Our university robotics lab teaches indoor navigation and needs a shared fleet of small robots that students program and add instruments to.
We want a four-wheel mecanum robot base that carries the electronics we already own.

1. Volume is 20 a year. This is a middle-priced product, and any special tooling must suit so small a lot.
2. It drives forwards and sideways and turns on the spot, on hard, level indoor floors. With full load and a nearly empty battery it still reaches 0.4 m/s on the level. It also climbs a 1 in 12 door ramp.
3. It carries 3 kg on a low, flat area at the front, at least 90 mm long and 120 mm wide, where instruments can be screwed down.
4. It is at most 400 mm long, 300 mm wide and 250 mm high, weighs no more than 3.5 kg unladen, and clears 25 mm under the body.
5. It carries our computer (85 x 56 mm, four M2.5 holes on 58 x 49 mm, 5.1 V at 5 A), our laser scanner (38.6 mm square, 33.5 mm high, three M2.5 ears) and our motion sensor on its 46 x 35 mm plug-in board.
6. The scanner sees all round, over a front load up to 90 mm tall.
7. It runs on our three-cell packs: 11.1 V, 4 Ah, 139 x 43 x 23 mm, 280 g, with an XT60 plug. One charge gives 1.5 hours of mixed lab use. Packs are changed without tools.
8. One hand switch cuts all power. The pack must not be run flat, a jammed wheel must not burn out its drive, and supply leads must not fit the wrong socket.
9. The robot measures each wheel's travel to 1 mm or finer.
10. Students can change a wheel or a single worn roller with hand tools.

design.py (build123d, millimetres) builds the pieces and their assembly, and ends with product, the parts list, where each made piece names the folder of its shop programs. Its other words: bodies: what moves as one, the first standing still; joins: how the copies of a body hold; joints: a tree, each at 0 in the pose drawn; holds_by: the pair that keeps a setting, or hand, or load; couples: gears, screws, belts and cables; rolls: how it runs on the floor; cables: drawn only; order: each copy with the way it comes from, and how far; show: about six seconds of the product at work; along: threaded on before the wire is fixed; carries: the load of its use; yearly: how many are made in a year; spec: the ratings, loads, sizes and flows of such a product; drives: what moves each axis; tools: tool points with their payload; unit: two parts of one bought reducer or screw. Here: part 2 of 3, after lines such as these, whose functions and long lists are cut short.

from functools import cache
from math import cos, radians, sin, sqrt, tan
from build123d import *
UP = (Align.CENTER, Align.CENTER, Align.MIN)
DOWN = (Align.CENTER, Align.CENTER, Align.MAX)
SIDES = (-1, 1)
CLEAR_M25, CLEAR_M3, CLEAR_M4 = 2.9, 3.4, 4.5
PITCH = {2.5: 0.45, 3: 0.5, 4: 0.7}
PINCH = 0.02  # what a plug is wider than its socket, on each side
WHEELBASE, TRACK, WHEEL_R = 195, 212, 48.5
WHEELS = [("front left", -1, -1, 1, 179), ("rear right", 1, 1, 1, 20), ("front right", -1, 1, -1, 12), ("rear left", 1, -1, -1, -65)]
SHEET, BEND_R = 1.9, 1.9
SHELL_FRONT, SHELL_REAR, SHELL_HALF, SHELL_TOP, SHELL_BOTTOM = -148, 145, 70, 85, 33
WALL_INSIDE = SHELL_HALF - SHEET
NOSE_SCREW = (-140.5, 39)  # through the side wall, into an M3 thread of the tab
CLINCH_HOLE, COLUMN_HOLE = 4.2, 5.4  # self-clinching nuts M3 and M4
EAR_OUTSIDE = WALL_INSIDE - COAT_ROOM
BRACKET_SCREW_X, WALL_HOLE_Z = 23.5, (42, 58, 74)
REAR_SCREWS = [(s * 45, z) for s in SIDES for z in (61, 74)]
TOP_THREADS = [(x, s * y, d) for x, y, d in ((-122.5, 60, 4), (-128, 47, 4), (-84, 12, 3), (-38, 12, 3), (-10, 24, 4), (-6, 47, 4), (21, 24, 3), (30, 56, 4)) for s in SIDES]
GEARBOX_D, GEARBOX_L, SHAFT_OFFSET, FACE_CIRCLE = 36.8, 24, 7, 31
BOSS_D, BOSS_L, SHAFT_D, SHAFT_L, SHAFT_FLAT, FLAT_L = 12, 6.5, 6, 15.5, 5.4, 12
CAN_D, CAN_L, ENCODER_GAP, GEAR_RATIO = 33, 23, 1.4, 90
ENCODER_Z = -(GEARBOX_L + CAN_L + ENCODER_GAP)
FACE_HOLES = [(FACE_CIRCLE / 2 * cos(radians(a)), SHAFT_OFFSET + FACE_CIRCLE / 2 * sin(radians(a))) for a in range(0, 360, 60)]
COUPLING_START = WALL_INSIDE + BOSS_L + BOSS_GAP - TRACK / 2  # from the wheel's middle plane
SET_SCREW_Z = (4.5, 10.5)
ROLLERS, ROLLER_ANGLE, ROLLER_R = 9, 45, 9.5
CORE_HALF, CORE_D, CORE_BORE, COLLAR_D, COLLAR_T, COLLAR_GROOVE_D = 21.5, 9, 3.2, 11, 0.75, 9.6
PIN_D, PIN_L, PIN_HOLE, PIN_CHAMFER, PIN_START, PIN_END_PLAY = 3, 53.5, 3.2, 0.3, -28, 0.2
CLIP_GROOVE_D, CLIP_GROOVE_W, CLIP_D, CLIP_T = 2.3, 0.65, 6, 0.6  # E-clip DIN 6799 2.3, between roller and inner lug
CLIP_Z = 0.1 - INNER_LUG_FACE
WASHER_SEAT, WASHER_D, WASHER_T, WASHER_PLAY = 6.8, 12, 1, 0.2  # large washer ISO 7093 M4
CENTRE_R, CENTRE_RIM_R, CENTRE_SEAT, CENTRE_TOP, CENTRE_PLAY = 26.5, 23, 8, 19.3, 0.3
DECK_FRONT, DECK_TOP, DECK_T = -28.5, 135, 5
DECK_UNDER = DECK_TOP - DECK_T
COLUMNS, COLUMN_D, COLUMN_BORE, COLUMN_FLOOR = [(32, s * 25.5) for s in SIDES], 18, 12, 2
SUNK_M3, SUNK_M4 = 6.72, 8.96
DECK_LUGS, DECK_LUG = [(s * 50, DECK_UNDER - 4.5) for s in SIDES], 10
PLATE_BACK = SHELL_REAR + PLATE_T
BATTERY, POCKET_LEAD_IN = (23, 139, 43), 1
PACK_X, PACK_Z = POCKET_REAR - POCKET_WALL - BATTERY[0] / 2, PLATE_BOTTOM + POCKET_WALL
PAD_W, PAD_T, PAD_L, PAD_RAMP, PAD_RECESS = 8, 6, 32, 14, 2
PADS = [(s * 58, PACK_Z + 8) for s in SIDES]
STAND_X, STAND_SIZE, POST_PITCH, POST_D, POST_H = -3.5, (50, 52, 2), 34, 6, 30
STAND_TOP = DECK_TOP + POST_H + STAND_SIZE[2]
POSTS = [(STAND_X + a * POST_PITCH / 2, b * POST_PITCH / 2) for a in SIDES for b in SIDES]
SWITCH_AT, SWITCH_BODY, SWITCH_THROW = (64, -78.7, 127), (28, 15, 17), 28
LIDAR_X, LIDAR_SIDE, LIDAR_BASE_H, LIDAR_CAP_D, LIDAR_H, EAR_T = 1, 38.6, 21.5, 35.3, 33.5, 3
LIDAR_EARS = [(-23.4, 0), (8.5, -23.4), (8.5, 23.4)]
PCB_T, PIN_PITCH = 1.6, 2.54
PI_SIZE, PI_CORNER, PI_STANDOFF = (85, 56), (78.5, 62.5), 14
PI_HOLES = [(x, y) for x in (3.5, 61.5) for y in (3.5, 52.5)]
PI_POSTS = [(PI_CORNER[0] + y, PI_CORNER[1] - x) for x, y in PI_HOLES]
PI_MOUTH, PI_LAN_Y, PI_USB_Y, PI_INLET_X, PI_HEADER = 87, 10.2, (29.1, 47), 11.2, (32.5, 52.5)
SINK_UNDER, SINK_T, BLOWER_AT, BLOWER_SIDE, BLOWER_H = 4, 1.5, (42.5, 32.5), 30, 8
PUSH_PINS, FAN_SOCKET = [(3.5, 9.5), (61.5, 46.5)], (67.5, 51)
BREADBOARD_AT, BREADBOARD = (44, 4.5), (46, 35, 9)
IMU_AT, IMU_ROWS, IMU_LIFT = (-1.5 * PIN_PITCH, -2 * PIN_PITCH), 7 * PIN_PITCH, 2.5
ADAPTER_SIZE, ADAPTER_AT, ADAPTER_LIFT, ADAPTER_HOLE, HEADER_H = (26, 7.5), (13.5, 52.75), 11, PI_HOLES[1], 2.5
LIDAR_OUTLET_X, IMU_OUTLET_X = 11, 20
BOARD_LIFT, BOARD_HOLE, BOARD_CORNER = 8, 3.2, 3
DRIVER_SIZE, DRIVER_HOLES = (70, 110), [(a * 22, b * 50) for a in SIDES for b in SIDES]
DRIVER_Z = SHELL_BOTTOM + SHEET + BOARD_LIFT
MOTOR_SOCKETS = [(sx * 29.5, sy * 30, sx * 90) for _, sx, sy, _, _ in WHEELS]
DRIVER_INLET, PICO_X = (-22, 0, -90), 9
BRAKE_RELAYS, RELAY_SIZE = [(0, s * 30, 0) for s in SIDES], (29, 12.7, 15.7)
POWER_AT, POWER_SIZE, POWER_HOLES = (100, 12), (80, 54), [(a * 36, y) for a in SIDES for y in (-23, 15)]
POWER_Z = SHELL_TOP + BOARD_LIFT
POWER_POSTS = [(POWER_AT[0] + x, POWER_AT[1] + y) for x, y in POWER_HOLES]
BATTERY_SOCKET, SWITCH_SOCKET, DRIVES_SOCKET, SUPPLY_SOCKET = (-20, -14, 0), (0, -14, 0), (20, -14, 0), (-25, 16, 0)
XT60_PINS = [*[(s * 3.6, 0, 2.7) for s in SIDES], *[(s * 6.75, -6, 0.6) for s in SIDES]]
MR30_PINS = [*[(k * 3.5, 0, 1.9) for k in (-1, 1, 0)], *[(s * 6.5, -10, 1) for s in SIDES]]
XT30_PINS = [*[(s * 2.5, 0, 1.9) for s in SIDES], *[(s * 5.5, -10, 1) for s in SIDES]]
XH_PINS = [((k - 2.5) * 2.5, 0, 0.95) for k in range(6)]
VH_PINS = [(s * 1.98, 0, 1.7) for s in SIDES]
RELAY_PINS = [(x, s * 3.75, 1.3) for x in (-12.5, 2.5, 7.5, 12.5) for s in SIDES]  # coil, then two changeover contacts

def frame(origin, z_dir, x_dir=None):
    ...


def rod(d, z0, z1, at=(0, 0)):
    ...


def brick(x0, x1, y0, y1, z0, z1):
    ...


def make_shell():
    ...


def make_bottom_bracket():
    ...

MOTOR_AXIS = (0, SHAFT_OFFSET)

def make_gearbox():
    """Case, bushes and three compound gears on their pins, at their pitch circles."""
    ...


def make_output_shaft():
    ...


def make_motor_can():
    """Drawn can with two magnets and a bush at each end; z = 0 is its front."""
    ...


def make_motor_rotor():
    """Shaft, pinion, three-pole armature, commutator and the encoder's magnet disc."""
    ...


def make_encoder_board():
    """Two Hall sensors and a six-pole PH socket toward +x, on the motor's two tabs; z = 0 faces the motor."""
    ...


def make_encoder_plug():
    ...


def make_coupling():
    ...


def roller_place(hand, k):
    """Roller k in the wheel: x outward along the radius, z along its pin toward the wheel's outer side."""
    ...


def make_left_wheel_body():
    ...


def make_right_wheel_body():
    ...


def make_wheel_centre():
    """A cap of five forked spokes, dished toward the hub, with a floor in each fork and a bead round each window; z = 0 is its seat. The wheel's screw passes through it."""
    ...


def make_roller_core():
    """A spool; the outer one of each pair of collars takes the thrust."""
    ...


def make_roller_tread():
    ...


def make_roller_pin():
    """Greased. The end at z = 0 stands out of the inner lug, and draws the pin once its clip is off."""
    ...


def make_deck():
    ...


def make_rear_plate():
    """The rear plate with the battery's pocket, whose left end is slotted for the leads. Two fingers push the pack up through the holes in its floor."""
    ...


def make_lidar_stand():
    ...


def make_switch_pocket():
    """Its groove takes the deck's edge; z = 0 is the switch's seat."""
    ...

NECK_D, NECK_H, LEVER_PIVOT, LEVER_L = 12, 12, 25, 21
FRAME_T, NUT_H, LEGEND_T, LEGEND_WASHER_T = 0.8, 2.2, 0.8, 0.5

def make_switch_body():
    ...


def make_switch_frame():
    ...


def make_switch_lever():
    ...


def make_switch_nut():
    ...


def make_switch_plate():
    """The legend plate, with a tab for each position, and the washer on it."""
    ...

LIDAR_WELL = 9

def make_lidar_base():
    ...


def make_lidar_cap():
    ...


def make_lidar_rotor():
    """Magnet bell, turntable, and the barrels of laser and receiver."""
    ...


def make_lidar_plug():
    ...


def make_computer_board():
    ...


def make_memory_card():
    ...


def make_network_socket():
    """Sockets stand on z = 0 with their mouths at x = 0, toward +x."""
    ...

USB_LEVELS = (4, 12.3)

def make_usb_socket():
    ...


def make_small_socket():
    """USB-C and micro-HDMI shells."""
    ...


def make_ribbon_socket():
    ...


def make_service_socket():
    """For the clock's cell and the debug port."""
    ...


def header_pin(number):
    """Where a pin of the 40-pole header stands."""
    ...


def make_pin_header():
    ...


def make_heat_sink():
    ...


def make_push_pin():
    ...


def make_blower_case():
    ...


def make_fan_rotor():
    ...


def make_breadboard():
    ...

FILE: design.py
def make_imu_board():
    """The BNO085 breakout on two six-pin headers; z = 0 is the breadboard's face."""
    top = IMU_LIFT + PCB_T
    with BuildPart() as imu:
        with BuildSketch(Plane.XY.offset(IMU_LIFT)):
            RectangleRounded(25.4, 22.9, 2.5)
            with GridLocations(20.3, IMU_ROWS, 2, 2):
                Circle(1.25, mode=Mode.SUBTRACT)
        extrude(amount=PCB_T)
        with GridLocations(0, IMU_ROWS, 1, 2):
            Box(6 * PIN_PITCH, 2.5, IMU_LIFT, align=UP)
        with Locations((0, 0, -5)), GridLocations(PIN_PITCH, IMU_ROWS, 6, 2):
            Box(0.9 + 2 * PINCH, 0.9, top + 6, align=UP)
        add([brick(-2.6, 2.6, -2, 3.2, top, top + 1.2), brick(9, 10.6, -6, -5, top, top + 0.8)])
        with Locations((0, 0, top)), GridLocations(2.6, 10.6, 5, 2):
            Box(0.9, 1.6, 0.6, align=UP)
    return imu.part


def make_imu_socket():
    with BuildPart() as socket:
        add(brick(-4.3, 0, -3, 3, 0, 2.9))
        add(brick(-3, 0, -2.4, 2.4, 0.6, 2.3), mode=Mode.SUBTRACT)
    return socket.part


def make_imu_plug():
    with BuildPart() as plug:
        add([brick(-3, 0, -2.4 - PINCH, 2.4 + PINCH, 0.6, 2.3), brick(0, 1.5, -2.8, 2.8, 0.4, 2.5)])
    return plug.part


# ---------------------------------------------------------------- adapter board for the sensors' leads

def make_adapter_board():
    with BuildPart() as board:
        with BuildSketch():
            with Locations(ADAPTER_AT):
                RectangleRounded(*ADAPTER_SIZE, 1)
            with Locations(ADAPTER_HOLE):
                Circle(1.35, mode=Mode.SUBTRACT)
        extrude(amount=PCB_T)
    return board.part


def make_header_socket():
    """Surface-mounted, which leaves the adapter board's upper face free; z = 0 is the header's face."""
    with BuildPart() as socket:
        with Locations((header_pin(5)[0], PI_HEADER[1], 0)):
            Box(5 * PIN_PITCH, 2 * PIN_PITCH, ADAPTER_LIFT - HEADER_H, align=UP)
        with Locations(*[header_pin(n) for n in range(1, 11)]):
            Box(0.64 - 2 * PINCH, 0.64, 7, align=UP, mode=Mode.SUBTRACT)
    return socket.part


def make_lidar_outlet():
    with BuildPart() as socket:
        add(brick(-5.5, 0, -4.1, 4.1, 0, 4))
        add(brick(-1.5, 0, -3.5, 3.5, 0.5, 3.5), mode=Mode.SUBTRACT)
    return socket.part


# ---------------------------------------------------------------- boards, battery, plugs

def socket_place(x, y, turn):
    return Pos(x, y, 0) * Rot(0, 0, turn)


def circuit_board(size, holes, sockets):
    with BuildPart() as board:
        with BuildSketch():
            RectangleRounded(*size, BOARD_CORNER)
            with Locations(*holes):
                Circle(BOARD_HOLE / 2, mode=Mode.SUBTRACT)
        extrude(amount=PCB_T)
        add([socket_place(*at) * rod(d, 0, PCB_T, (x, y)) for at, pins in sockets for x, y, d in pins], mode=Mode.SUBTRACT)
    return board.part


def make_driver_board():
    return circuit_board(DRIVER_SIZE, DRIVER_HOLES, [(DRIVER_INLET, XT30_PINS), *[(at, XH_PINS) for at in MOTOR_SOCKETS], *[(at, RELAY_PINS) for at in BRAKE_RELAYS]])


def make_power_board():
    return circuit_board(POWER_SIZE, POWER_HOLES, [(BATTERY_SOCKET, XT60_PINS), (SWITCH_SOCKET, MR30_PINS), (DRIVES_SOCKET, XT30_PINS), (SUPPLY_SOCKET, VH_PINS)])


def make_microcontroller():
    """The Pico's 51 x 21 board, its micro-USB socket toward +x."""
    with BuildPart() as pico:
        Box(51, 21, 1, align=UP)
        add([brick(-3.5, 3.5, -3.5, 3.5, 1, 1.9), brick(21, 26.8, -4, 4, 1, 3.7), brick(11, 15, 2, 5, 1, 3.2)])
        add(brick(22, 27, -3.4, 3.4, 1.4, 3.2), mode=Mode.SUBTRACT)
    return pico.part


def legs(pins):
    return [rod(d - 0.2, -PCB_T - 1, 1, (x, y)) for x, y, d in pins]


def keyed(width, height, cut):
    """The outline of an XT plug: one narrow side has its corners cut."""
    w, h = width / 2, height / 2
    return Face(Wire.make_polygon([(-w, -h), (w - cut, -h), (w, cut - h), (w, h - cut), (w - cut, h), (-w, h)]))


# Sockets that lie on a board: pins, width, height, cut corner, mouth from the pins, depth
XT60PW, MR30PW, XT30PW = (XT60_PINS, 15.6, 8.2, 2.5, 16.4, 7), (MR30_PINS, 12.2, 5.2, 1.6, 13, 6), (XT30_PINS, 10.2, 5.2, 1.2, 13, 6)
SHROUD_T, PLUG_L = 0.7, 8


def make_lying_socket(pins, width, height, cut, reach, depth):
    mouth, (ear_x, ear_y, _) = frame((0, -reach, height / 2), (0, -1, 0), (1, 0, 0)), pins[-1]
    with BuildPart() as socket:
        extrude(mouth * keyed(width, height, cut), reach + 1.5, dir=(0, 1, 0))
        add([brick(-ear_x - 0.9, ear_x + 0.9, ear_y - 1, ear_y + 1, 0, 1.2), *legs(pins)])
        extrude(mouth * keyed(width - 2 * SHROUD_T, height - 2 * SHROUD_T, cut - 0.2), depth, dir=(0, 1, 0), mode=Mode.SUBTRACT)
    return socket.part


def make_lying_plug(pins, width, height, cut, reach, depth):
    mouth = frame((0, -reach, height / 2), (0, -1, 0), (1, 0, 0))
    with BuildPart() as plug:
        extrude(mouth * keyed(width, height, cut), PLUG_L, dir=(0, -1, 0))
        extrude(mouth * keyed(width - 2 * SHROUD_T + 2 * PINCH, height - 2 * SHROUD_T, cut - 0.2), depth, dir=(0, 1, 0))
    return plug.part


def make_upright_socket(pins, length, width, height):
    with BuildPart() as socket:
        Box(length, width, height, align=UP)
        add(legs(pins))
        add([brick(0.8 - length / 2, length / 2 - 0.8, 0.8 - width / 2, width / 2 - 0.8, 2, height), brick(-0.7, 0.7, -width, 0, 3, height)], mode=Mode.SUBTRACT)
    return socket.part


def make_upright_plug(length, width, height):
    with BuildPart() as plug:
        add([brick(0.8 - PINCH - length / 2, length / 2 - 0.8 + PINCH, 0.8 - width / 2, width / 2 - 0.8, 2, height),
             brick(-0.6, 0.6, -width / 2, 0, 3.2, height), brick(-length / 2, length / 2, -width / 2, width / 2, height, height + 2)])
    return plug.part


def make_brake_relay():
    with BuildPart() as relay:
        Box(*RELAY_SIZE, align=UP)
        fillet(relay.edges().filter_by(Axis.Z), 0.8)
        add(legs(RELAY_PINS))
    return relay.part


XH_SIZE, VH_SIZE = (17.4, 5.8, 7), (8.6, 7.5, 10)


def make_battery():
    with BuildPart() as pack:
        Box(*BATTERY, align=UP)
        fillet(pack.edges(), 3)
    return pack.part


def make_battery_pad():
    """A strip of soft open-cell polyurethane, about 20 kPa as squeezed by a quarter; its ramp starts flush with the rear plate. The pack slides past the pair with about 10 N."""
    with BuildPart() as pad:
        with BuildSketch() as side:
            Polygon((0, 0), (PAD_T, 0), (PAD_T, PAD_L - PAD_RAMP), (PAD_RECESS, PAD_L), (0, PAD_L), align=None)
            fillet(side.vertices(), 0.5)
        extrude(amount=PAD_W)
    return pad.part


XT60_SIZE, XT60_L, XT60_NOSE, XT60_SHEATH, XT60_POLE = (16, 8), (16, 8), 7, 11, XT60_PINS[1][0]
GRIP_PITCH, SLEEVE_D, SLEEVE_L = 1.6, 4.8, 9


def make_main_plug():
    """The harness's half of the XT60 pair; z runs toward the battery."""
    with BuildPart() as plug:
        extrude(keyed(*XT60_SIZE, 2.5), XT60_L[0], dir=(0, 0, -1))
        extrude(keyed(14, 6, 2), XT60_NOSE, dir=(0, 0, -1), mode=Mode.SUBTRACT)
        with Locations(*[(-XT60_SIZE[0] / 2, 0, -k * GRIP_PITCH) for k in range(1, 10)]):
            Box(0.6, XT60_SIZE[1], GRIP_PITCH / 2, mode=Mode.SUBTRACT)
    return plug.part


def make_battery_plug():
    with BuildPart() as plug:
        extrude(keyed(*XT60_SIZE, 2.5), XT60_L[1], dir=(0, 0, 1))
        extrude(keyed(14 + 2 * PINCH, 6, 2), XT60_NOSE, dir=(0, 0, -1))
        add([brick(-5, 4, s * 4 - 0.5, s * 4 + 0.5, 1.5, 6.5) for s in SIDES], mode=Mode.SUBTRACT)
        with Locations(*[(-XT60_SIZE[0] / 2, 0, k * GRIP_PITCH) for k in range(1, 5)]):
            Box(0.6, XT60_SIZE[1], GRIP_PITCH / 2, mode=Mode.SUBTRACT)
    return plug.part


def make_lead_sleeve():
    """A solder cup of the pack's plug, in its heat-shrink sleeve."""
    with BuildPart() as sleeve:
        Cylinder(SLEEVE_D / 2, SLEEVE_L, align=UP)
        chamfer(sleeve.edges().group_by(Axis.Z)[-1], 0.5)
    return sleeve.part


def make_plug_sheath():
    with BuildPart() as sheath:
        with BuildSketch():
            RectangleRounded(*XT60_SIZE, 2.5)
        extrude(amount=-XT60_SHEATH)
        fillet(sheath.edges().group_by(Axis.Z)[0], 1.5)
        with Locations(*[(0, s * XT60_SIZE[1] / 2, -k * GRIP_PITCH) for k in range(2, 6) for s in SIDES]):
            Box(XT60_SIZE[0] - 6, 0.6, GRIP_PITCH / 2, mode=Mode.SUBTRACT)
    return sheath.part


def make_balance_plug():
    with BuildPart() as plug:
        Box(12.4, 7.5, 5, align=UP)
        with Locations((0, -3.75, 2.8)), GridLocations(2.5, 0, 4, 1):
            Box(1.2, 6, 1.4, mode=Mode.SUBTRACT)
    return plug.part


def make_usb_plug(nose, body, tail, collar=0):
    """A moulded plug: x = 0 is the socket's mouth, the cable leaves toward +x."""
    with BuildPart() as plug:
        with BuildSketch(Plane.YZ):
            RectangleRounded(*body[1:], body[2] / 2 - 0.8)
        extrude(amount=body[0])
        fillet(plug.edges().group_by(Axis.X)[-1], 1)
        add(frame((body[0], 0, 0), (1, 0, 0)) * Solid.make_cone(body[2] / 2 - 0.6, 2.4, tail))
        if collar:
            add(frame((body[0], 0, 0), (1, 0, 0)) * rod(body[2] - 1, 0, collar))
        add(nose)
    return plug.part


def make_usb_a_plug():
    return make_usb_plug(brick(-8.5, 0, -6.1 - PINCH, 6.1 + PINCH, -2.3, 2.3) - brick(-9, -0.5, -5.4, 5.4, 0, 1.7), (19, 15, 7.6), 6, collar=4.5)


def make_usb_c_plug():
    return make_usb_plug(extrude(Plane.YZ * RectangleRounded(8.2 + 2 * PINCH, 2.4, 1), 6, dir=(-1, 0, 0)), (17, 11.5, 7), 4)


def make_micro_usb_plug():
    return make_usb_plug(brick(-4.8, 0, -3.4 - PINCH, 3.4 + PINCH, -0.9, 0.9), (13, 10, 6.6), 4)


# ---------------------------------------------------------------- fasteners

def make_screw(d, length, head_d, head_h, kind):
    with BuildPart() as screw:
        Cylinder(d / 2, length, align=DOWN)
        chamfer(screw.edges().group_by(Axis.Z)[0], *((2.2, 1.1) if kind == "tapping" else (0.12 * d,)))
        if kind == "countersunk":
            add(Solid.make_cone(d / 2, head_d / 2, head_h, Plane((0, 0, -head_h))))
        elif kind != "set":
            Cylinder(head_d / 2, head_h, align=UP)
            fillet(screw.edges().group_by(Axis.Z)[-1], head_h * (0.1 if kind == "cap" else 0.55))
        top = 0 if kind in ("countersunk", "set") else head_h
        with BuildSketch(Plane.XY.offset(top)):
            if kind in ("pan", "tapping"):
                Rectangle(0.5 * head_d, 0.7)
                Rectangle(0.7, 0.5 * head_d)
            else:
                RegularPolygon({"cap": (d + 2) / 4, "countersunk": (d + 1) / 4, "set": 0.75}[kind], 6, major_radius=False)
        extrude(amount=-0.45 * d, mode=Mode.SUBTRACT)
    return screw.part


def make_hex(d, across, height):
    """A nut or a standoff."""
    with BuildPart() as nut:
        with BuildSketch():
            RegularPolygon(across / 2, 6, major_radius=False)
            Circle(d / 2, mode=Mode.SUBTRACT)
        extrude(amount=height)
    return nut.part


def make_lock_nut(d, across, height, collar_d, top):
    with BuildPart() as nut:
        add(make_hex(d, across, height))
        add(Solid.make_cone(collar_d / 2, collar_d / 2 - 0.4, top - height, Plane((0, 0, height))))
        Cylinder(d / 2, top, align=UP, mode=Mode.SUBTRACT)
    return nut.part


def make_clinch_nut(d, shank_d, body_d, height):
    with BuildPart() as nut:
        Cylinder(body_d / 2, height, align=UP)
        Cylinder(shank_d / 2, 0.9, align=DOWN)
        Hole(d / 2)
    return nut.part


def make_wheel_washer():
    with BuildPart() as washer:
        Cylinder(WASHER_D / 2, WASHER_T, align=UP)
        Hole(4.3 / 2)
    return washer.part


def make_roller_clip():
    with BuildPart() as clip:
        with BuildSketch():
            Circle(CLIP_D / 2)
            Circle(CLIP_GROOVE_D / 2, mode=Mode.SUBTRACT)
            Rectangle(CLIP_D, CLIP_GROOVE_D - 0.2, align=(Align.MIN, Align.CENTER), mode=Mode.SUBTRACT)
        extrude(amount=CLIP_T)
    return clip.part


def make_insert():
    with BuildPart() as insert:
        Cylinder(2, 6, align=DOWN)
        Cylinder(1.5, 6, align=DOWN, mode=Mode.SUBTRACT)
    return insert.part


# ---------------------------------------------------------------- where everything stands

HERE = Location()
FLIP = Rot(180, 0, 0)
MOTORS = [frame((sx * WHEELBASE / 2, sy * WALL_INSIDE, WHEEL_R), (0, sy, 0), (-sy, 0, 0)) for _, sx, sy, _, _ in WHEELS]
CANS = [m * Pos(*MOTOR_AXIS, -GEARBOX_L) for m in MOTORS]
ENCODERS = [m * Pos(*MOTOR_AXIS, ENCODER_Z) * Rot(0, 0, 0 if sx == sy else 180) for m, (_, sx, sy, _, _) in zip(MOTORS, WHEELS)]
HUBS = [frame((sx * WHEELBASE / 2, sy * TRACK / 2, WHEEL_R), (0, sy, 0), (sin(radians(lean)), 0, cos(radians(lean)))) for _, sx, sy, _, lean in WHEELS]
COUPLINGS = [hub * Pos(0, 0, COUPLING_START) for hub in HUBS]
ROLLER_PLACES = [hub * roller_place(wheel[3], k) for hub, wheel in zip(HUBS, WHEELS) for k in range(ROLLERS)]
SET_SCREWS = [c * frame((SHAFT_FLAT - SHAFT_D / 2 + 4, 0, z), (1, 0, 0)) for c in COUPLINGS for z in SET_SCREW_Z]
WALL_SCREWS = [frame((x, s * SHELL_HALF, z), (0, s, 0)) for x, z in (NOSE_SCREW, *[(a * BRACKET_SCREW_X, WALL_HOLE_Z[0]) for a in SIDES]) for s in SIDES]
CLINCH_NUTS = [*[frame((SHELL_REAR - SHEET, *p), (-1, 0, 0)) for p in REAR_SCREWS],
               *[frame((a * BRACKET_SCREW_X, s * (EAR_OUTSIDE - SHEET), WALL_HOLE_Z[0]), (0, -s, 0)) for a in SIDES for s in SIDES]]
LIDAR = Pos(LIDAR_X, 0, STAND_TOP)
SWITCH = Pos(SWITCH_AT)
PI = Pos(*PI_CORNER, DECK_TOP + PI_STANDOFF) * Rot(0, 0, -90)
PI_TOP = PI * Pos(0, 0, PCB_T)
BLOWER = PI * Pos(*BLOWER_AT, SINK_UNDER + SINK_T)
SMALL_SOCKETS = [PI_TOP * Pos(x, -1.3, 0) * Rot(0, 0, -90) for x in (PI_INLET_X, 25.8, 39.2)]
USB_A, USB_C = PI_TOP * Pos(PI_MOUTH, PI_USB_Y[0], USB_LEVELS[0]), SMALL_SOCKETS[0] * Pos(0, 0, 1.6)
BREAD_FACE = Pos(*BREADBOARD_AT, DECK_TOP + BREADBOARD[2])
IMU = BREAD_FACE * Pos(*IMU_AT)
ADAPTER = PI_TOP * Pos(0, 0, ADAPTER_LIFT)
LIDAR_OUTLET, IMU_OUTLET = [ADAPTER * Pos(x, ADAPTER_AT[1] - ADAPTER_SIZE[1] / 2, PCB_T) * Rot(0, 0, -90) for x in (LIDAR_OUTLET_X, IMU_OUTLET_X)]
IMU_PLUGS = [IMU * Pos(12.7, 0, IMU_LIFT + PCB_T), IMU_OUTLET]
LIDAR_PLUGS = [LIDAR, LIDAR_OUTLET * Rot(0, 0, -90) * Pos(9.5, -LIDAR_SIDE / 2, -0.5)]
DRIVER, POWER = Pos(0, 0, DRIVER_Z), Pos(*POWER_AT, POWER_Z)
ON_BOARD = Pos(0, 0, PCB_T)
PICO = DRIVER * ON_BOARD * Pos(PICO_X, 0, 0)
MICRO_USB = PICO * Pos(26.8, 0, 2.3)
XH_PLACES = [DRIVER * ON_BOARD * socket_place(*at) for at in MOTOR_SOCKETS]
RELAY_PLACES = [DRIVER * ON_BOARD * socket_place(*at) for at in BRAKE_RELAYS]
XT60_PLACE, MR30_PLACE = POWER * ON_BOARD * socket_place(*BATTERY_SOCKET), POWER * ON_BOARD * socket_place(*SWITCH_SOCKET)
XT30_PLACES = [POWER * ON_BOARD * socket_place(*DRIVES_SOCKET), DRIVER * ON_BOARD * socket_place(*DRIVER_INLET)]
VH_PLACE = POWER * ON_BOARD * socket_place(*SUPPLY_SOCKET)
BOARD_POSTS = [*[Pos(*p, SHELL_TOP) for p in POWER_POSTS], *[Pos(*p, SHELL_BOTTOM + SHEET) for p in DRIVER_HOLES]]
XT60 = Pos(117, -76, 109) * Rot(0, 0, 3) * Rot(18, 0, 0) * frame((0, 0, 0), (1, 0, 0), (0, 1, 0))
PACK = Pos(PACK_X, 0, PACK_Z)
PAD_PLACES = [frame((PLATE_BACK - PAD_RECESS, y + PAD_W / 2, z), (0, -1, 0), (1, 0, 0)) for y, z in PADS]
BALANCE = Pos(159.5, -84, 101.5) * Rot(-35, 0, 0)

if __name__ == "__main__":
    gearbox, shaft, can, rotor, encoder, encoder_plug = make_gearbox(), make_output_shaft(), make_motor_can(), make_motor_rotor(), make_encoder_board(), make_encoder_plug()
    coupling, left_body, right_body, centre = make_coupling(), make_left_wheel_body(), make_right_wheel_body(), make_wheel_centre()
    core, tread, pin, clip, washer, pad = make_roller_core(), make_roller_tread(), make_roller_pin(), make_roller_clip(), make_wheel_washer(), make_battery_pad()
    pan_m3x5, cap_m3x6, set_m3x4, cap_m4x12 = make_screw(3, 5, 5.6, 2.4, "pan"), make_screw(3, 6, 5.5, 3, "cap"), make_screw(3, 4, 0, 0, "set"), make_screw(4, 12, 7, 4, "cap")
    sunk_m3x10, sunk_m4x12, tapping = make_screw(3, 10, SUNK_M3, 1.86, "countersunk"), make_screw(4, 12, SUNK_M4, 2.48, "countersunk"), make_screw(2.9, 13, 5.5, 2.4, "tapping")
    pan_m25x6, pan_m25x8, pan_m25x10 = (make_screw(2.5, length, 5, 2.1, "pan") for length in (6, 8, 10))
    nut_m25, clinch_m3, clinch_m4, insert = make_lock_nut(2.5, 5, 2, 4.7, 2.75), make_clinch_nut(3, CLINCH_HOLE, 6.3, 1.5), make_clinch_nut(4, COLUMN_HOLE, 7.9, 2), make_insert()
    computer_post, board_post = make_hex(2.5, 4.7, PI_STANDOFF), make_hex(3, 5.5, BOARD_LIFT)
    usb_socket, small_socket, ribbon_socket, push_pin, imu_socket = make_usb_socket(), make_small_socket(), make_ribbon_socket(), make_push_pin(), make_imu_socket()
    imu_plug, lidar_plug, relay, switch_nut, service_socket, sleeve = make_imu_plug(), make_lidar_plug(), make_brake_relay(), make_switch_nut(), make_service_socket(), make_lead_sleeve()
    power_socket, power_plug, motor_socket, motor_plug = make_lying_socket(*XT30PW), make_lying_plug(*XT30PW), make_upright_socket(XH_PINS, *XH_SIZE), make_upright_plug(*XH_SIZE)
    assembly = Compound(children=[
        HERE * make_shell(),  # Shell-1
        Pos(0, 0, SHELL_BOTTOM) * make_bottom_bracket(),  # Bottom bracket-1
        *[p * clinch_m3 for p in CLINCH_NUTS],  # Clinch nut
        *[p * cap_m3x6 for p in WALL_SCREWS],  # Wall screw
        *[p * gearbox for p in MOTORS],  # Gearbox
        *[p * Pos(0, 0, WALL_INSIDE - TRACK / 2) * shaft for p in HUBS],  # Output shaft
        *[p * can for p in CANS],  # Motor can
        *[p * rotor for p in CANS],  # Motor rotor
        *[p * encoder for p in ENCODERS],  # Encoder board
        *[p * encoder_plug for p in ENCODERS],  # Encoder plug
        *[p * Pos(*hole, SHEET) * pan_m3x5 for p in MOTORS for hole in FACE_HOLES],  # Motor screw
        *[p * coupling for p in COUPLINGS],  # Coupling
        *[p * set_m3x4 for p in SET_SCREWS],  # Set screw
        *[p * left_body for p in HUBS[:2]],  # Left wheel body
        *[p * right_body for p in HUBS[2:]],  # Right wheel body
        *[p * Pos(0, 0, CENTRE_SEAT) * centre for p in HUBS],  # Wheel centre
        *[p * Pos(0, 0, WASHER_SEAT) * washer for p in HUBS],  # Wheel washer
        *[p * Pos(0, 0, WASHER_SEAT + WASHER_T) * cap_m4x12 for p in HUBS],  # Wheel screw
        *[p * core for p in ROLLER_PLACES],  # Roller core
        *[p * tread for p in ROLLER_PLACES],  # Roller tread
        *[p * Pos(0, 0, PIN_START) * pin for p in ROLLER_PLACES],  # Roller pin
        *[p * Pos(0, 0, CLIP_Z) * Rot(0, 0, 180) * clip for p in ROLLER_PLACES],  # Roller clip
        HERE * make_deck(),  # Deck-1
        *[Pos(*p, SHELL_TOP + COLUMN_FLOOR + (SUNK_M4 - CLEAR_M4) / 2) * sunk_m4x12 for p in COLUMNS],  # Column screw
        *[Pos(*p, SHELL_TOP - SHEET) * FLIP * clinch_m4 for p in COLUMNS],  # Column nut
        *[frame((SHELL_REAR, *p), (1, 0, 0)) * insert for p in DECK_LUGS],  # Deck insert
        HERE * make_rear_plate(),  # Rear plate-1
        *[frame((PLATE_BACK, *p), (1, 0, 0)) * sunk_m3x10 for p in REAR_SCREWS + DECK_LUGS],  # Plate screw
        *[p * pad for p in PAD_PLACES],  # Battery pad
        PACK * make_battery(),  # Battery-1
        BALANCE * make_balance_plug(),  # Balance plug-1
        XT60 * make_battery_plug(),  # Battery plug-1
        XT60 * Pos(-XT60_POLE, 0, XT60_L[1]) * sleeve,  # Plus sleeve-1
        XT60 * Pos(XT60_POLE, 0, XT60_L[1]) * sleeve,  # Minus sleeve-1
        XT60 * make_main_plug(),  # Main plug-1
        XT60 * Pos(0, 0, -XT60_L[0]) * make_plug_sheath(),  # Plug sheath-1
        HERE * make_lidar_stand(),  # Lidar stand-1
        *[Pos(*p, DECK_UNDER) * FLIP * tapping for p in POSTS],  # Post screw
        LIDAR * make_lidar_base(),  # Lidar base-1
        LIDAR * Pos(0, 0, LIDAR_BASE_H) * make_lidar_cap(),  # Lidar cap-1
        LIDAR * make_lidar_rotor(),  # Lidar rotor-1
        *[p * lidar_plug for p in LIDAR_PLUGS],  # Lidar plug
        *[LIDAR * Pos(*p, EAR_T) * pan_m25x8 for p in LIDAR_EARS],  # Lidar screw
        *[LIDAR * Pos(*p, -STAND_SIZE[2]) * FLIP * nut_m25 for p in LIDAR_EARS],  # Lidar nut
        SWITCH * make_switch_pocket(),  # Switch pocket-1
        SWITCH * make_switch_body(),  # Switch body-1
        SWITCH * make_switch_frame(),  # Switch frame-1
        SWITCH * Pos(0, 0, LEVER_PIVOT) * Rot(0, -SWITCH_THROW / 2, 0) * make_switch_lever(),  # Switch lever-1
        *[SWITCH * Pos(0, 0, SWITCH_BODY[2] + z) * switch_nut for z in (0, NUT_H + LEGEND_T + LEGEND_WASHER_T)],  # Switch nut
        SWITCH * Pos(0, 0, SWITCH_BODY[2] + NUT_H) * make_switch_plate(),  # Switch plate-1
        *[Pos(*p, DECK_TOP) * computer_post for p in PI_POSTS],  # Computer standoff
        *[Pos(*p, DECK_UNDER) * FLIP * pan_m25x10 for p in PI_POSTS],  # Standoff screw
        *[PI_TOP * Pos(*p) * pan_m25x6 for p in PI_HOLES if p != ADAPTER_HOLE],  # Computer screw
        PI * make_computer_board(),  # Computer board-1
        PI * make_memory_card(),  # Memory card-1
        PI_TOP * Pos(PI_MOUTH, PI_LAN_Y) * make_network_socket(),  # Network socket-1
        *[PI_TOP * Pos(PI_MOUTH, y) * usb_socket for y in PI_USB_Y],  # USB socket
        *[p * small_socket for p in SMALL_SOCKETS],  # Small socket
        *[PI_TOP * Pos(x, 8.5) * ribbon_socket for x in (48.5, 54.5)],  # Ribbon socket
        *[PI_TOP * Pos(x, 4.5) * service_socket for x in (18.5, 32.5)],  # Service socket
        PI_TOP * make_pin_header(),  # Pin header-1
        PI * Pos(0, 0, SINK_UNDER) * make_heat_sink(),  # Heat sink-1
        *[PI * Pos(*p) * push_pin for p in PUSH_PINS],  # Push pin
        BLOWER * make_blower_case(),  # Blower case-1
        BLOWER * make_fan_rotor(),  # Fan rotor-1
        USB_A * make_usb_a_plug(),  # USB plug-1
        USB_C * make_usb_c_plug(),  # Inlet plug-1
        Pos(*BREADBOARD_AT, DECK_TOP) * make_breadboard(),  # Breadboard-1
        IMU * make_imu_board(),  # IMU board-1
        *[IMU * Rot(0, 0, a) * Pos(12.7, 0, IMU_LIFT + PCB_T) * imu_socket for a in (0, 180)],  # IMU socket
        *[p * imu_plug for p in IMU_PLUGS],  # IMU plug
        ADAPTER * make_adapter_board(),  # Adapter board-1
        PI_TOP * Pos(0, 0, HEADER_H) * make_header_socket(),  # Header socket-1
        LIDAR_OUTLET * make_lidar_outlet(),  # Lidar outlet-1
        IMU_OUTLET * imu_socket,  # IMU outlet-1
        PI_TOP * Pos(*ADAPTER_HOLE) * make_hex(2.7, 4.7, ADAPTER_LIFT),  # Adapter spacer-1
        ADAPTER * Pos(*ADAPTER_HOLE, PCB_T) * make_screw(2.5, 20, 5, 2.1, "pan"),  # Adapter screw-1
        POWER * make_power_board(),  # Power board-1
        DRIVER * make_driver_board(),  # Driver board-1
        *[p * board_post for p in BOARD_POSTS],  # Board standoff
        *[p * Pos(0, 0, BOARD_LIFT + PCB_T) * pan_m3x5 for p in BOARD_POSTS],  # Board screw
        *[p * Pos(0, 0, -SHEET) * FLIP * pan_m3x5 for p in BOARD_POSTS],  # Foot screw
        PICO * make_microcontroller(),  # Microcontroller-1
        MICRO_USB * make_micro_usb_plug(),  # Controller plug-1
        *[p * motor_socket for p in XH_PLACES],  # Motor socket
        *[p * motor_plug for p in XH_PLACES],  # Motor plug
        *[p * relay for p in RELAY_PLACES],  # Brake relay
        *[p * power_socket for p in XT30_PLACES],  # Power socket
        *[p * power_plug for p in XT30_PLACES],  # Power plug
        XT60_PLACE * make_lying_socket(*XT60PW),  # Battery socket-1
        XT60_PLACE * make_lying_plug(*XT60PW),  # Harness plug-1
        MR30_PLACE * make_lying_socket(*MR30PW),  # Switch socket-1
        MR30_PLACE * make_lying_plug(*MR30PW),  # Switch plug-1
        VH_PLACE * make_upright_socket(VH_PINS, *VH_SIZE),  # Supply socket-1
        VH_PLACE * make_upright_plug(*VH_SIZE),  # Supply plug-1
    ])


INSULATION = {"red": "#d8281e", "black": "#1a1a1a", "white": "#f0efe8", "grey": "#b8b8b8", "green": "#2fa85a", "blue": "#2450b4", "yellow": "#e8c020"}


def copies(name, count, first=1):
    return [f"{name}-{k}" for k in range(first, first + count)]


def at(place, x=0, y=0, z=0):
    return (place * Pos(x, y, z)).position


def way(place, x, y, z):
    return at(place, x, y, z) - place.position


def lead(d, colour, start, leaves, points, end, arrives):
    """A cable from one terminal through the points to another."""
    path = [Vector(p) for p in (start, *points, end)]
    ways = [Vector(leaves), *((b - a).normalized() + (c - b).normalized() for a, b, c in zip(path, path[1:], path[2:])), Vector(arrives)]
    return {"d": d, "finish": f"{INSULATION[colour]} plastic", "through": [["chassis", [round(v, 2) for v in p], [round(v, 3) for v in w.normalized()]] for p, w in zip(path, ways)]}


def beside(points, x=0, y=0, z=0):
    return [Vector(p) + Vector(x, y, z) for p in points]


def pole(place, kind, side):
    """Where a wire leaves the plug of a lying socket, and its way."""
    pins, _, height, _, reach, _ = kind
    return at(place, side * pins[1][0], -reach - PLUG_L, height / 2), way(place, 0, -1, 0)


def into(end):
    return end[0], -end[1]


def power_leads():
    along, tail, cups, terminal_z = way(XT60, 0, 0, 1), -XT60_L[0] - XT60_SHEATH, XT60_L[1] + SLEEVE_L, SWITCH_AT[2] - 5
    drives, inlet = XT30_PLACES
    return [
        lead(3.4, "red", (155.5, -69.3, 86), (0, -0.5, 1), [(160, -76, 99.5), (170, -78, 107), (172, -78, 118), (162, -78, 124), (153, -77.5, 116), (144, -77.5, 109.5)], at(XT60, -XT60_POLE, 0, cups), -along),
        lead(3.4, "black", (159, -69, 88), (0, -0.2, 1), [(163, -71, 100.5), (177, -73.5, 104.5), (183, -74, 114), (173, -73.5, 122), (160, -72.5, 120), (147, -71.5, 113)], at(XT60, XT60_POLE, 0, cups), -along),
        lead(3.4, "red", at(XT60, -XT60_POLE, 0, tail), -along, [(79, -77, 107), (73, -65, 104), (76, -46, 100)], *into(pole(XT60_PLACE, XT60PW, -1))),
        lead(3.4, "black", at(XT60, XT60_POLE, 0, tail), -along, [(83, -70, 109), (80, -58, 105), (83, -43, 100)], *into(pole(XT60_PLACE, XT60PW, 1))),
        lead(3.4, "red", *pole(MR30_PLACE, MR30PW, -1), [(95, -35, 103), (80, -45, 118), (60, -57, 122)], (SWITCH_AT[0] - 9, SWITCH_AT[1] + 3.5, terminal_z), (0, -1, 0)),
        lead(3.4, "red", *pole(MR30_PLACE, MR30PW, 1), [(102, -37, 104), (90, -50, 119), (77, -61, 122)], (SWITCH_AT[0] + 9, SWITCH_AT[1] + 3.5, terminal_z), (0, -1, 0)),
        lead(3.4, "red", *pole(drives, XT30PW, 1), [(110, -38, 94), (70, -36, 90), (45, -38, 91), (24, -40, 90), (4, -43, 83), (-25, -42, 74), (-62, -35, 72), (-75, -20, 69), (-67, -4, 53)], *into(pole(inlet, XT30PW, 1))),
        lead(3.4, "black", *pole(drives, XT30PW, -1), [(105, -37, 89.5), (70, -41, 88.5), (45, -42.5, 88.5), (26, -44.5, 88), (8, -45, 79), (-25, -46, 72), (-65, -39, 71), (-79, -21, 70), (-71, 0, 54)], *into(pole(inlet, XT30PW, -1))),
        lead(3.6, "black", at(VH_PLACE, 0, 0, VH_SIZE[2] + 2), (0, 0, 1), [(70, 38, 119), (56, 62, 119), (42, 77, 128), (34, 69, 143), (42, 54, 151)], at(USB_C, 21), way(USB_C, -1, 0, 0)),
        *[lead(1.2, colour, (155 + 1.6 * k, -69.5, 72), (0, -1, 0.3), [(154.5 + 1.8 * k, -80, 82), (154.5 + 2 * k, -78.5, 94)], at(BALANCE, (k - 1.5) * 2.5, 3.75, 2.5), way(BALANCE, 0, -1, 0))
          for k, colour in enumerate(("black", "blue", "yellow", "red"))],
    ]


def motor_leads():
    """Motor -, encoder supply, A, B, encoder ground, motor +."""
    leads = []
    for encoder, socket, (_, sx, sy, _, _) in zip(ENCODERS, XH_PLACES, WHEELS):
        for k, colour in enumerate(("white", "blue", "green", "yellow", "black", "red")):
            start, end = at(encoder, 17, (k - 2.5) * 2, -PCB_T - 2.4), at(socket, (k - 2.5) * 2.5, 0, XH_SIZE[2] + 2)
            middle = (sx * 55, (start.Y + end.Y) / 2, (start.Z + 70) / 2)
            leads.append(lead(1.3, colour, start, way(encoder, 1, 0, 0), [middle, (sx * 38, end.Y, 65)], end, (0, 0, -1)))
    return leads

def signal_leads():
    fan_top = at(PI_TOP, *FAN_SOCKET, 4.5)
    return [
        lead(4, "black", at(USB_A, 25), way(USB_A, 1, 0, 0), [(106.5, -66, 151), (102, -74, 141), (92, -73.5, 129), (82, -62, 114), (66, -50, 99), (60, -46, 82), (66, -32, 62), (73, -14, 50), (66, -2, 47)],
             at(MICRO_USB, 17), way(MICRO_USB, -1, 0, 0)),
        *[lead(0.8, colour, at(IMU_PLUGS[0], 1.5, k - 1.5, 1.45), way(IMU_PLUGS[0], 1, 0, 0), beside([(64, 4, 153), (74, 25, 160), (90, 41, 166), (108, 43, 167)], 0, 0, 1.4 * (k - 1.5)),
               at(IMU_PLUGS[1], 1.5, k - 1.5, 1.45), way(IMU_PLUGS[1], -1, 0, 0)) for k, colour in enumerate(("black", "red", "blue", "yellow"))],
        *[lead(1, colour, at(LIDAR, -11.75 + 1.5 * k, LIDAR_SIDE / 2 + 3, 2.5), (0, 1, 0), beside([(-3, 38, 162), (22, 60, 141), (70, 69, 138), (98, 68, 150), (112, 61, 165)], 0, -0.6 * k, 0.9 * k - 1),
               at(LIDAR_PLUGS[1], -7.25 - 1.5 * k, LIDAR_SIDE / 2 + 3, 2.5), way(LIDAR_PLUGS[1], 0, -1, 0)) for k, colour in enumerate(("white", "grey", "white", "grey"))],
        *[lead(0.8, colour, at(BLOWER, BLOWER_SIDE / 2, k - 13, 2), way(BLOWER, 1, 0.6, 0.4), beside([(104, -1, 163), (114, -2, 171), (124, -4, 166)], 0, 0.5 * k, -0.7 * k), fan_top + Vector(1.5 - k, 0, 0), (0, 0, -1))
          for k, colour in enumerate(("yellow", "black", "blue", "red"))],
    ]


def tapped(d, start, end):
    return {"male": False, "d": d, "pitch": PITCH[d], "from": list(start), "to": list(end)}


def made(folder, material, finish, **more):
    return {"folder": folder, "material": material, "finish": finish, **more}


def bought(name, material, finish, grams, **more):
    return {"bought": name, "material": material, "finish": finish, "grams": grams, **more}


GEARMOTOR = "JGB37-520 gear motor 12 V 3.2 A stall, with 90:1 spur gearbox and Hall encoder"
SCANNER = "LD19 lidar 5 V 0.9 W, with brushless motor"
COMPUTER = "Raspberry Pi 5 computer 5 V, with Active Cooler, brushless fan motor 5 V 0.5 W"
TOGGLE = "toggle switch SPST 15 A 250 V, M12 neck"
BREAKOUT = "BNO085 IMU breakout 3.3 V"
PACK_PLUG = "XT60 plug 30 A, female, with sleeved solder cups"
COAT, STEEL, BLACK, WHITE, BLUE = "#1d1c1c paint", "stainless steel", "#141414 plastic", "#f0efe8 plastic", "#7d9cc0 plastic"
WHEEL_BODIES = [*copies("Left wheel body", 2), *copies("Right wheel body", 2)]
MOTOR_PARTS = ("Gearbox", "Output shaft", "Motor can", "Motor rotor", "Encoder board")
PI_PARTS = ["Computer board-1", "Network socket-1", *copies("USB socket", 2), *copies("Small socket", 3), *copies("Ribbon socket", 2), *copies("Service socket", 2),
            "Pin header-1", "Heat sink-1", *copies("Push pin", 2), "Blower case-1", "Fan rotor-1"]
SWITCH_PARTS = ["Switch body-1", "Switch frame-1", "Switch lever-1", *copies("Switch nut", 2), "Switch plate-1"]
POWER_PARTS = ["Battery socket-1", "Switch socket-1", "Power socket-1", "Supply socket-1"]
ADAPTER_PARTS = ["Header socket-1", "Lidar outlet-1", "IMU outlet-1"]
ABOVE, BELOW = (0, 0, 1), (0, 0, -1)


def put(names, source, travel=30):
    return {"put": [names] if isinstance(names, str) else names, "from": list(source), "travel": travel}


def wheel_steps(w):
    outward, rollers, steps = way(HUBS[w], 0, 0, 1), [], [{"put": [WHEEL_BODIES[w]]}]
    for n in range(w * ROLLERS + 1, (w + 1) * ROLLERS + 1):
        place = ROLLER_PLACES[n - 1]
        # The tread is moulded round its core, not pushed on
        rollers.append({"group": f"roller {n}", "steps": [{"put": [f"Roller core-{n}"]}, put(f"Roller tread-{n}", way(place, 0, 0, 1), 2 * CORE_HALF)]})
        steps += [put(f"@roller {n}", way(place, 1, 0, 0), 25), put(f"Roller pin-{n}", way(place, 0, 0, -1), PIN_L + 4), put(f"Roller clip-{n}", way(place, 1, 0, 0), 12)]
    steps += [put(f"Wheel washer-{w + 1}", outward, 20), put(f"Wheel centre-{w + 1}", outward, 20)]
    name = f"{WHEELS[w][0]} wheel"
    return [*rollers, {"group": name, "steps": steps}, put(f"@{name}", outward, 45), put(f"Wheel screw-{w + 1}", outward, 35)]


def motor_steps(w):
    side = WHEELS[w][2]
    return [{"put": [f"{part}-{w + 1}" for part in MOTOR_PARTS], "path": [[0, -side * (BOSS_L + SHAFT_L + 0.3), 0], [0, 0, -50]]},
            put(copies("Motor screw", 6, 6 * w + 1), (0, side, 0), 10), put(f"Coupling-{w + 1}", (0, side, 0), 20),
            put(copies("Set screw", 2, 2 * w + 1), way(HUBS[w], 1, 0, 0), 8)]


def clinch_steps(first, count):
    return [put(f"Clinch nut-{n}", way(CLINCH_NUTS[n - 1], 0, 0, 1), 5) for n in range(first, first + count)]


def board_steps(board, parts, first):
    return [{"put": [board]}, put(parts, ABOVE, 10), put(copies("Board standoff", 4, first), BELOW, 10), put(copies("Board screw", 4, first), ABOVE, 10)]


product = {
    "name": "Mecanum mobile robot",
    "yearly": 20,
    "pieces": {
        "Shell": made("shell", "aluminium 5052-H32", COAT, threads=[*[tapped(d, (x, y, SHELL_TOP), (x, y, SHELL_TOP - SHEET)) for x, y, d in TOP_THREADS],
                                                                   *[tapped(3, *[(NOSE_SCREW[0], s * y, NOSE_SCREW[1]) for y in (WALL_INSIDE, WALL_INSIDE - SHEET)]) for s in SIDES]]),
        "Bottom bracket": made("bottom_bracket", "aluminium 5052-H32", COAT),
        "Coupling": made("coupling", "brass C360", "brass"),
        "Left wheel body": made("left_wheel_body", "resin", "#0e0e0e plastic"),
        "Right wheel body": made("right_wheel_body", "resin", "#0e0e0e plastic"),
        "Wheel centre": made("wheel_centre", "resin", "#6b6966 plastic"),
        "Roller core": made("roller_core", "PA6", WHITE),
        "Roller tread": made("roller_tread", "TPU", "#3a3a3a rubber"),
        "Roller pin": made("roller_pin", "stainless steel 303", STEEL),
        "Deck": made("deck", "PETG", BLUE),
        "Rear plate": made("rear_plate", "PETG", BLUE),
        "Lidar stand": made("lidar_stand", "PETG", BLUE),
        "Switch pocket": made("switch_pocket", "PETG", BLUE),
        "Battery pad": made("battery_pad", "foam", "black foam"),
        "Driver board": made("driver_board", "FR4", "green plastic"),
        "Power board": made("power_board", "FR4", "red plastic"),
        "Adapter board": made("adapter_board", "FR4", "green plastic"),
        "Gearbox": bought(GEARMOTOR, "steel", "zinc steel", 62, threads=[tapped(3, (*p, 0), (*p, -4)) for p in FACE_HOLES]),
        "Output shaft": bought(GEARMOTOR, "steel", "steel", 14),
        "Motor can": bought(GEARMOTOR, "steel", "zinc steel", 48),
        "Motor rotor": bought(GEARMOTOR, "steel", "copper", 22),
        "Encoder board": bought(GEARMOTOR, "FR4", "#1c6b3a plastic", 4),
        "Encoder plug": bought("JST PH plug, 6 poles 2 A", "PA6", WHITE, 0.4),
        "Lidar base": bought(SCANNER, "PC", BLACK, 27),
        "Lidar cap": bought(SCANNER, "PC", "#120c0a plastic", 4),
        "Lidar rotor": bought(SCANNER, "PC", "dark grey plastic", 16),
        "Lidar plug": bought("JST ZH plug, 4 poles 1 A", "PA6", WHITE, 0.2),
        "Switch body": bought(TOGGLE, "bakelite", "#6b2f1e plastic", 13),
        "Switch frame": bought(TOGGLE, "steel", "nickel", 10),
        "Switch lever": bought(TOGGLE, "brass", "nickel", 4),
        "Switch nut": bought(TOGGLE, "brass", "nickel", 1.5),
        "Switch plate": bought(TOGGLE, "aluminium", "aluminium", 0.6),
        "Computer board": bought(COMPUTER, "FR4", "#3f9a55 plastic", 24),
        "Network socket": bought(COMPUTER, "steel", "nickel", 6),
        "USB socket": bought(COMPUTER, "steel", "nickel", 5),
        "Small socket": bought(COMPUTER, "steel", "nickel", 0.6),
        "Ribbon socket": bought(COMPUTER, "PA6", "#e3d5b8 plastic", 0.3),
        "Service socket": bought(COMPUTER, "PA6", "#e3d5b8 plastic", 0.1),
        "Pin header": bought(COMPUTER, "PA6", BLACK, 3),
        "Heat sink": bought(COMPUTER, "aluminium", "aluminium", 14),
        "Push pin": bought(COMPUTER, "PA6", WHITE, 0.3),
        "Blower case": bought(COMPUTER, "steel", "#4a443c paint", 6),
        "Fan rotor": bought(COMPUTER, "PBT-GF30", "#2a2a2a plastic", 2),
        "Memory card": bought("microSD card", "ABS", BLACK, 0.3),
        "Microcontroller": bought("Raspberry Pi Pico module 5 V", "FR4", "#3f9a55 plastic", 3),
        "Breadboard": bought("mini breadboard, 170 points, adhesive back", "ABS", WHITE, 13),
        "IMU board": bought(BREAKOUT, "FR4", "#22252b plastic", 3),
        "IMU socket": bought(BREAKOUT, "PA6", "#e3d5b8 plastic", 0.2),
        "IMU plug": bought("JST SH plug, 4 poles 1 A", "PA6", BLACK, 0.1),
        "Header socket": bought("surface-mount header socket 2.54, 2 x 5 poles 3 A", "PA6", BLACK, 0.8),
        "Lidar outlet": bought("JST ZH board socket, 4 poles 1 A", "PA6", WHITE, 0.2),
        "IMU outlet": bought("JST SH board socket, 4 poles 1 A", "PA6", "#e3d5b8 plastic", 0.2),
        "Adapter spacer": bought("plain hexagon spacer M2.5 x 11", "PA6", WHITE, 0.2),
        "Adapter screw": {"bought": "ISO7045 M2.5x20"},
        "Brake relay": bought("power relay 8 A, two changeover contacts, coil 12 V 0.4 W", "PBT-GF30", BLACK, 13),
        "USB plug": bought("USB-A plug, moulded on its cable", "PVC", "#222222 plastic", 6),
        "Controller plug": bought("micro-USB plug, moulded on its cable", "PVC", "#222222 plastic", 3),
        "Inlet plug": bought("USB-C plug 5 A, moulded on its cable", "PVC", "#222222 plastic", 4),
        "Battery": bought("3S lithium polymer battery 11.1 V 4000 mAh 25C", "PVC", BLACK, 280),
        "Balance plug": bought("JST XH balance plug, 4 poles", "PA6", WHITE, 0.5),
        "Battery plug": bought(PACK_PLUG, "PA6", "#f2c81e plastic", 3.5),
        "Plus sleeve": bought(PACK_PLUG, "PVC", "#e8655c plastic", 0.2),
        "Minus sleeve": bought(PACK_PLUG, "PVC", BLACK, 0.2),
        "Main plug": bought("XT60H plug 30 A, male, with sheath", "PA6", "#f2c81e plastic", 3.5),
        "Plug sheath": bought("XT60H plug 30 A, male, with sheath", "PA6", "#58585a plastic", 1),
        "Power socket": bought("XT30PW board socket 15 A", "PA6", "#f2c81e plastic", 1.5),
        "Power plug": bought("XT30 plug 15 A", "PA6", "#f2c81e plastic", 1),
        "Battery socket": bought("XT60PW board socket 30 A, male", "PA6", "#f2c81e plastic", 4),
        "Harness plug": bought("XT60 cable plug 30 A, female", "PA6", "#f2c81e plastic", 3.5),
        "Switch socket": bought("MR30PW board socket, 3 poles 15 A", "PA6", "#f2c81e plastic", 2),
        "Switch plug": bought("MR30 plug, 3 poles 15 A", "PA6", "#f2c81e plastic", 1.5),
        "Motor socket": bought("JST XH board socket, 6 poles 3 A", "PA6", WHITE, 0.6),
        "Motor plug": bought("JST XH plug, 6 poles 3 A", "PA6", WHITE, 0.5),
        "Supply socket": bought("JST VH board socket, 2 poles 10 A", "PA6", WHITE, 0.7),
        "Supply plug": bought("JST VH plug, 2 poles 10 A", "PA6", WHITE, 0.6),
        "Computer standoff": bought("hexagon standoff M2.5 x 14", "brass", "brass", 1.7, threads=[tapped(2.5, (0, 0, 0), (0, 0, PI_STANDOFF))]),
        "Board standoff": bought("hexagon standoff M3 x 8", "brass", "brass", 1.3, threads=[tapped(3, (0, 0, 0), (0, 0, BOARD_LIFT))]),
        "Clinch nut": {"bought": "CLINCH M3"},
        "Wall screw": {"bought": "ISO4762 M3x6", "finish": STEEL},
        # Motor, set and wheel screws go in with medium threadlocker, which is not listed as a join
        "Motor screw": {"bought": "ISO7045 M3x5", "finish": "blackened steel"},
        "Set screw": {"bought": "ISO4026 M3x4"},
        "Wheel screw": {"bought": "ISO4762 M4x12", "finish": "blackened steel"},  # tightened to 1 N m, which puts under 15 MPa on the hub
        "Wheel washer": bought("large washer ISO 7093 M4, 12 x 1", "steel", "zinc steel", 0.8),
        "Roller clip": {"bought": "DIN6799 2.3"},
        "Column screw": {"bought": "ISO10642 M4x12"},
        "Column nut": {"bought": "CLINCH M4"},
        "Deck insert": {"bought": "INSERT M3x6"},
        "Plate screw": {"bought": "ISO10642 M3x10"},
        "Post screw": {"bought": "TAPPING 2.9x13"},
        "Lidar screw": {"bought": "ISO7045 M2.5x8", "finish": STEEL},
        "Lidar nut": {"bought": "ISO10511 M2.5"},
        "Standoff screw": {"bought": "ISO7045 M2.5x10"},
        "Computer screw": {"bought": "ISO7045 M2.5x6"},
        "Board screw": {"bought": "ISO7045 M3x5"},
        "Foot screw": {"bought": "ISO7045 M3x5"},
    },
    "bodies": {
        "chassis": ["Shell-1"],
        **{f"{name} wheel": [WHEEL_BODIES[w], *[f"{part}-{w + 1}" for part in ("Output shaft", "Coupling", "Wheel centre", "Wheel washer", "Wheel screw")], *copies("Set screw", 2, 2 * w + 1),
                             *copies("Roller pin", ROLLERS, w * ROLLERS + 1), *copies("Roller clip", ROLLERS, w * ROLLERS + 1)]
           for w, (name, *_) in enumerate(WHEELS)},
        **{f"{name} rotor": [f"Motor rotor-{w + 1}"] for w, (name, *_) in enumerate(WHEELS)},
        **{f"roller {n + 1}": [f"Roller core-{n + 1}", f"Roller tread-{n + 1}"] for n in range(len(ROLLER_PLACES))},
        "scan head": ["Lidar rotor-1"], "fan": ["Fan rotor-1"], "lever": ["Switch lever-1"],
    },
    "joins": [
        *[[f"Roller tread-{n + 1}", f"Roller core-{n + 1}", "overmould"] for n in range(len(ROLLER_PLACES))],
        *[[f"Roller clip-{n + 1}", f"Roller pin-{n + 1}", "snap"] for n in range(len(ROLLER_PLACES))],
        *[[f"Wheel centre-{w + 1}", body, "glue"] for w, body in enumerate(WHEEL_BODIES)],  # it carries no load, and keeps the washer captive
        *[[nut, "Shell-1", "press"] for nut in copies("Clinch nut", 4) + copies("Column nut", 2)], *[[nut, "Bottom bracket-1", "press"] for nut in copies("Clinch nut", 4, 5)],
        *[[insert, "Deck-1", "press"] for insert in copies("Deck insert", 2)],  # melted in with a hot iron
        ["Switch pocket-1", "Deck-1", "glue"], ["Switch body-1", "Switch pocket-1", "glue"], ["Breadboard-1", "Deck-1", "glue"],
        *[[pad, "Rear plate-1", "glue"] for pad in copies("Battery pad", 2)], ["Battery-1", "Rear plate-1", "rests"],
        ["IMU board-1", "Breadboard-1", "press"], ["Memory card-1", "Computer board-1", "press"], ["Lidar plug-1", "Lidar base-1", "press"], ["Battery plug-1", "Main plug-1", "press"],
        ["USB plug-1", "USB socket-1", "press"], ["Inlet plug-1", "Small socket-1", "press"], ["Controller plug-1", "Microcontroller-1", "press"], ["Supply plug-1", "Supply socket-1", "press"],
        ["IMU plug-1", "IMU socket-1", "press"], ["IMU plug-2", "IMU outlet-1", "press"], ["Lidar plug-2", "Lidar outlet-1", "press"], ["Header socket-1", "Pin header-1", "press"],
        *[[part, "Adapter board-1", "solder"] for part in ADAPTER_PARTS],
        *[[f"{plug}-{k}", f"{socket}-{k}", "press"] for plug, socket in (("Encoder plug", "Encoder board"), ("Motor plug", "Motor socket")) for k in range(1, 5)],
        ["Harness plug-1", "Battery socket-1", "press"], ["Switch plug-1", "Switch socket-1", "press"], *[[f"Power plug-{k}", f"Power socket-{k}", "press"] for k in (1, 2)],
        *[[part, "Driver board-1", "solder"] for part in ("Microcontroller-1", "Power socket-2", *copies("Motor socket", 4), *copies("Brake relay", 2))],
        *[[part, "Power board-1", "solder"] for part in POWER_PARTS],
    ],
    "joints": [
        *[{"name": name, "type": "hinge", "on": "chassis", "moves": f"{name} wheel", "at": hub.position, "axis": [0, -1, 0]} for hub, (name, *_) in zip(HUBS, WHEELS)],
        *[{"name": f"{name} motor", "type": "hinge", "on": "chassis", "moves": f"{name} rotor", "at": can.position, "axis": [0, -1, 0]} for can, (name, *_) in zip(CANS, WHEELS)],
        *[{"name": f"roller {n + 1}", "type": "hinge", "on": f"{WHEELS[n // ROLLERS][0]} wheel", "moves": f"roller {n + 1}", "at": p.position, "axis": way(p, 0, 0, 1)} for n, p in enumerate(ROLLER_PLACES)],
        {"name": "scan", "type": "hinge", "on": "chassis", "moves": "scan head", "at": at(LIDAR, z=LIDAR_WELL), "axis": ABOVE},
        {"name": "fan", "type": "hinge", "on": "chassis", "moves": "fan", "at": at(BLOWER, z=BLOWER_H / 2), "axis": ABOVE},
        {"name": "main switch", "type": "hinge", "on": "chassis", "moves": "lever", "at": at(SWITCH, z=LEVER_PIVOT), "axis": [0, 1, 0], "range": [0, SWITCH_THROW], "holds_by": ["Switch lever-1", "Switch frame-1"]},
    ],
    "couples": [{"follows": f"{name} motor", "drive": name, "ratio": GEAR_RATIO, "between": [f"Motor rotor-{w + 1}", f"Output shaft-{w + 1}"], "unit": True} for w, (name, *_) in enumerate(WHEELS)],
    "drives": [
        # The motor stalls at 1.5 N m; its driver's limit of 2 A leaves 0.9, about twice what a loaded wheel grips.
        *[{"joint": name, "by": [f"Motor can-{w + 1}", f"Motor rotor-{w + 1}"], "rated": 0.25, "peak": 0.9, "speed": 660} for w, (name, *_) in enumerate(WHEELS)],
        {"joint": "scan", "by": ["Lidar base-1", "Lidar rotor-1"], "rated": 0.002, "peak": 0.005, "speed": 3600},
        {"joint": "fan", "by": ["Blower case-1", "Fan rotor-1"], "rated": 0.0002, "peak": 0.0005, "speed": 48000},
    ],
    "rolls": {"along": [-1, 0, 0], "wheels": [[name, *copies("Roller tread", ROLLERS, w * ROLLERS + 1)] for w, (name, *_) in enumerate(WHEELS)]},
    "tools": [{"on": "Shell-1", "at": [-76, 0, SHELL_TOP], "payload_kg": 3}],  # The maker gives no payload: 3 kg is an estimate.
    "carries": [{"on": ["Shell-1"], "newtons": 30}],
    # Rails:
    #   pack, 11.1 V (12.6 full), 11 A at most: battery - XT60 lead - power board's 15 A fuse - toggle, on an MR30 plug - power board's cut-off, which opens under 9.8 V and closes over 10.8 V.
    #   The toggle is the stop: it cuts every rail.
    #   drives, 11.1 V, 7.8 A with four motors at their limit: power board - 14 AWG pair with XT30 plugs - driver board.
    #   computer, 5.1 V 5 A: the power board's TPS51396A (synchronous, 8 A; about 1.1 W lost at 5 A) - USB-C lead - computer, which feeds lidar and fan with 5 V and the IMU with 3.3 V.
    #   logic, 5 V 0.1 A: the driver board's 78M05 - Pico, whose 3.3 V feeds the encoders. The Pico reads the pack through a divider, and warns the computer under 10.2 V.
    # Each wheel motor: one DRV8871 (limited to 1.94 A) and a resettable fuse (holds 0.75 A, opens within seconds on a jammed wheel), on the outer wires of its six-wire lead.
    # Each encoder: two Pico inputs, on the inner four.
    # Brakes: while their coils are off, two relays part each motor from its driver and join its two wires. The Pico pulls the coils in once it drives the motors.
    # Coils and Pico are fed ahead of the motor drivers' ideal diode; a suppressor behind it takes what the motors send back.
    # Pico: the computer's USB lead. IMU: I2C, four wires to the adapter board's SH socket. Lidar: serial port, four wires to its ZH socket. Fan: the computer's fan socket, four wires.
    "cables": [*power_leads(), *motor_leads(), *signal_leads()],
    "order": [
        {"put": ["Shell-1"]}, *clinch_steps(1, 4), put(copies("Column nut", 2), BELOW, 5),
        put("Wall screw-1", (0, -1, 0), 10), put("Wall screw-2", (0, 1, 0), 10),
        {"group": "power board", "steps": board_steps("Power board-1", POWER_PARTS, 1)},
        put("@power board", ABOVE), put(copies("Foot screw", 4), BELOW, 60), put("Supply plug-1", ABOVE, 12), put(["Harness plug-1", "Switch plug-1", "Power plug-1"], (0, -1, 0), 10),
        *[step for w in range(4) for step in motor_steps(w)],
        put("Rear plate-1", (1, 0, 0)), put(copies("Plate screw", 4), (1, 0, 0), 45),
        {"group": "lidar", "steps": [{"put": ["Lidar stand-1"]}, put(["Lidar base-1", "Lidar cap-1", "Lidar rotor-1"], ABOVE), put(copies("Lidar screw", 3), ABOVE, 40), put(copies("Lidar nut", 3), BELOW, 40),
                                     put("Lidar plug-1", (0, 1, 0), 10)]},
        {"group": "adapter", "steps": [{"put": ["Adapter board-1"]}, put("Header socket-1", BELOW, 10), put(ADAPTER_PARTS[1:], ABOVE, 10)]},
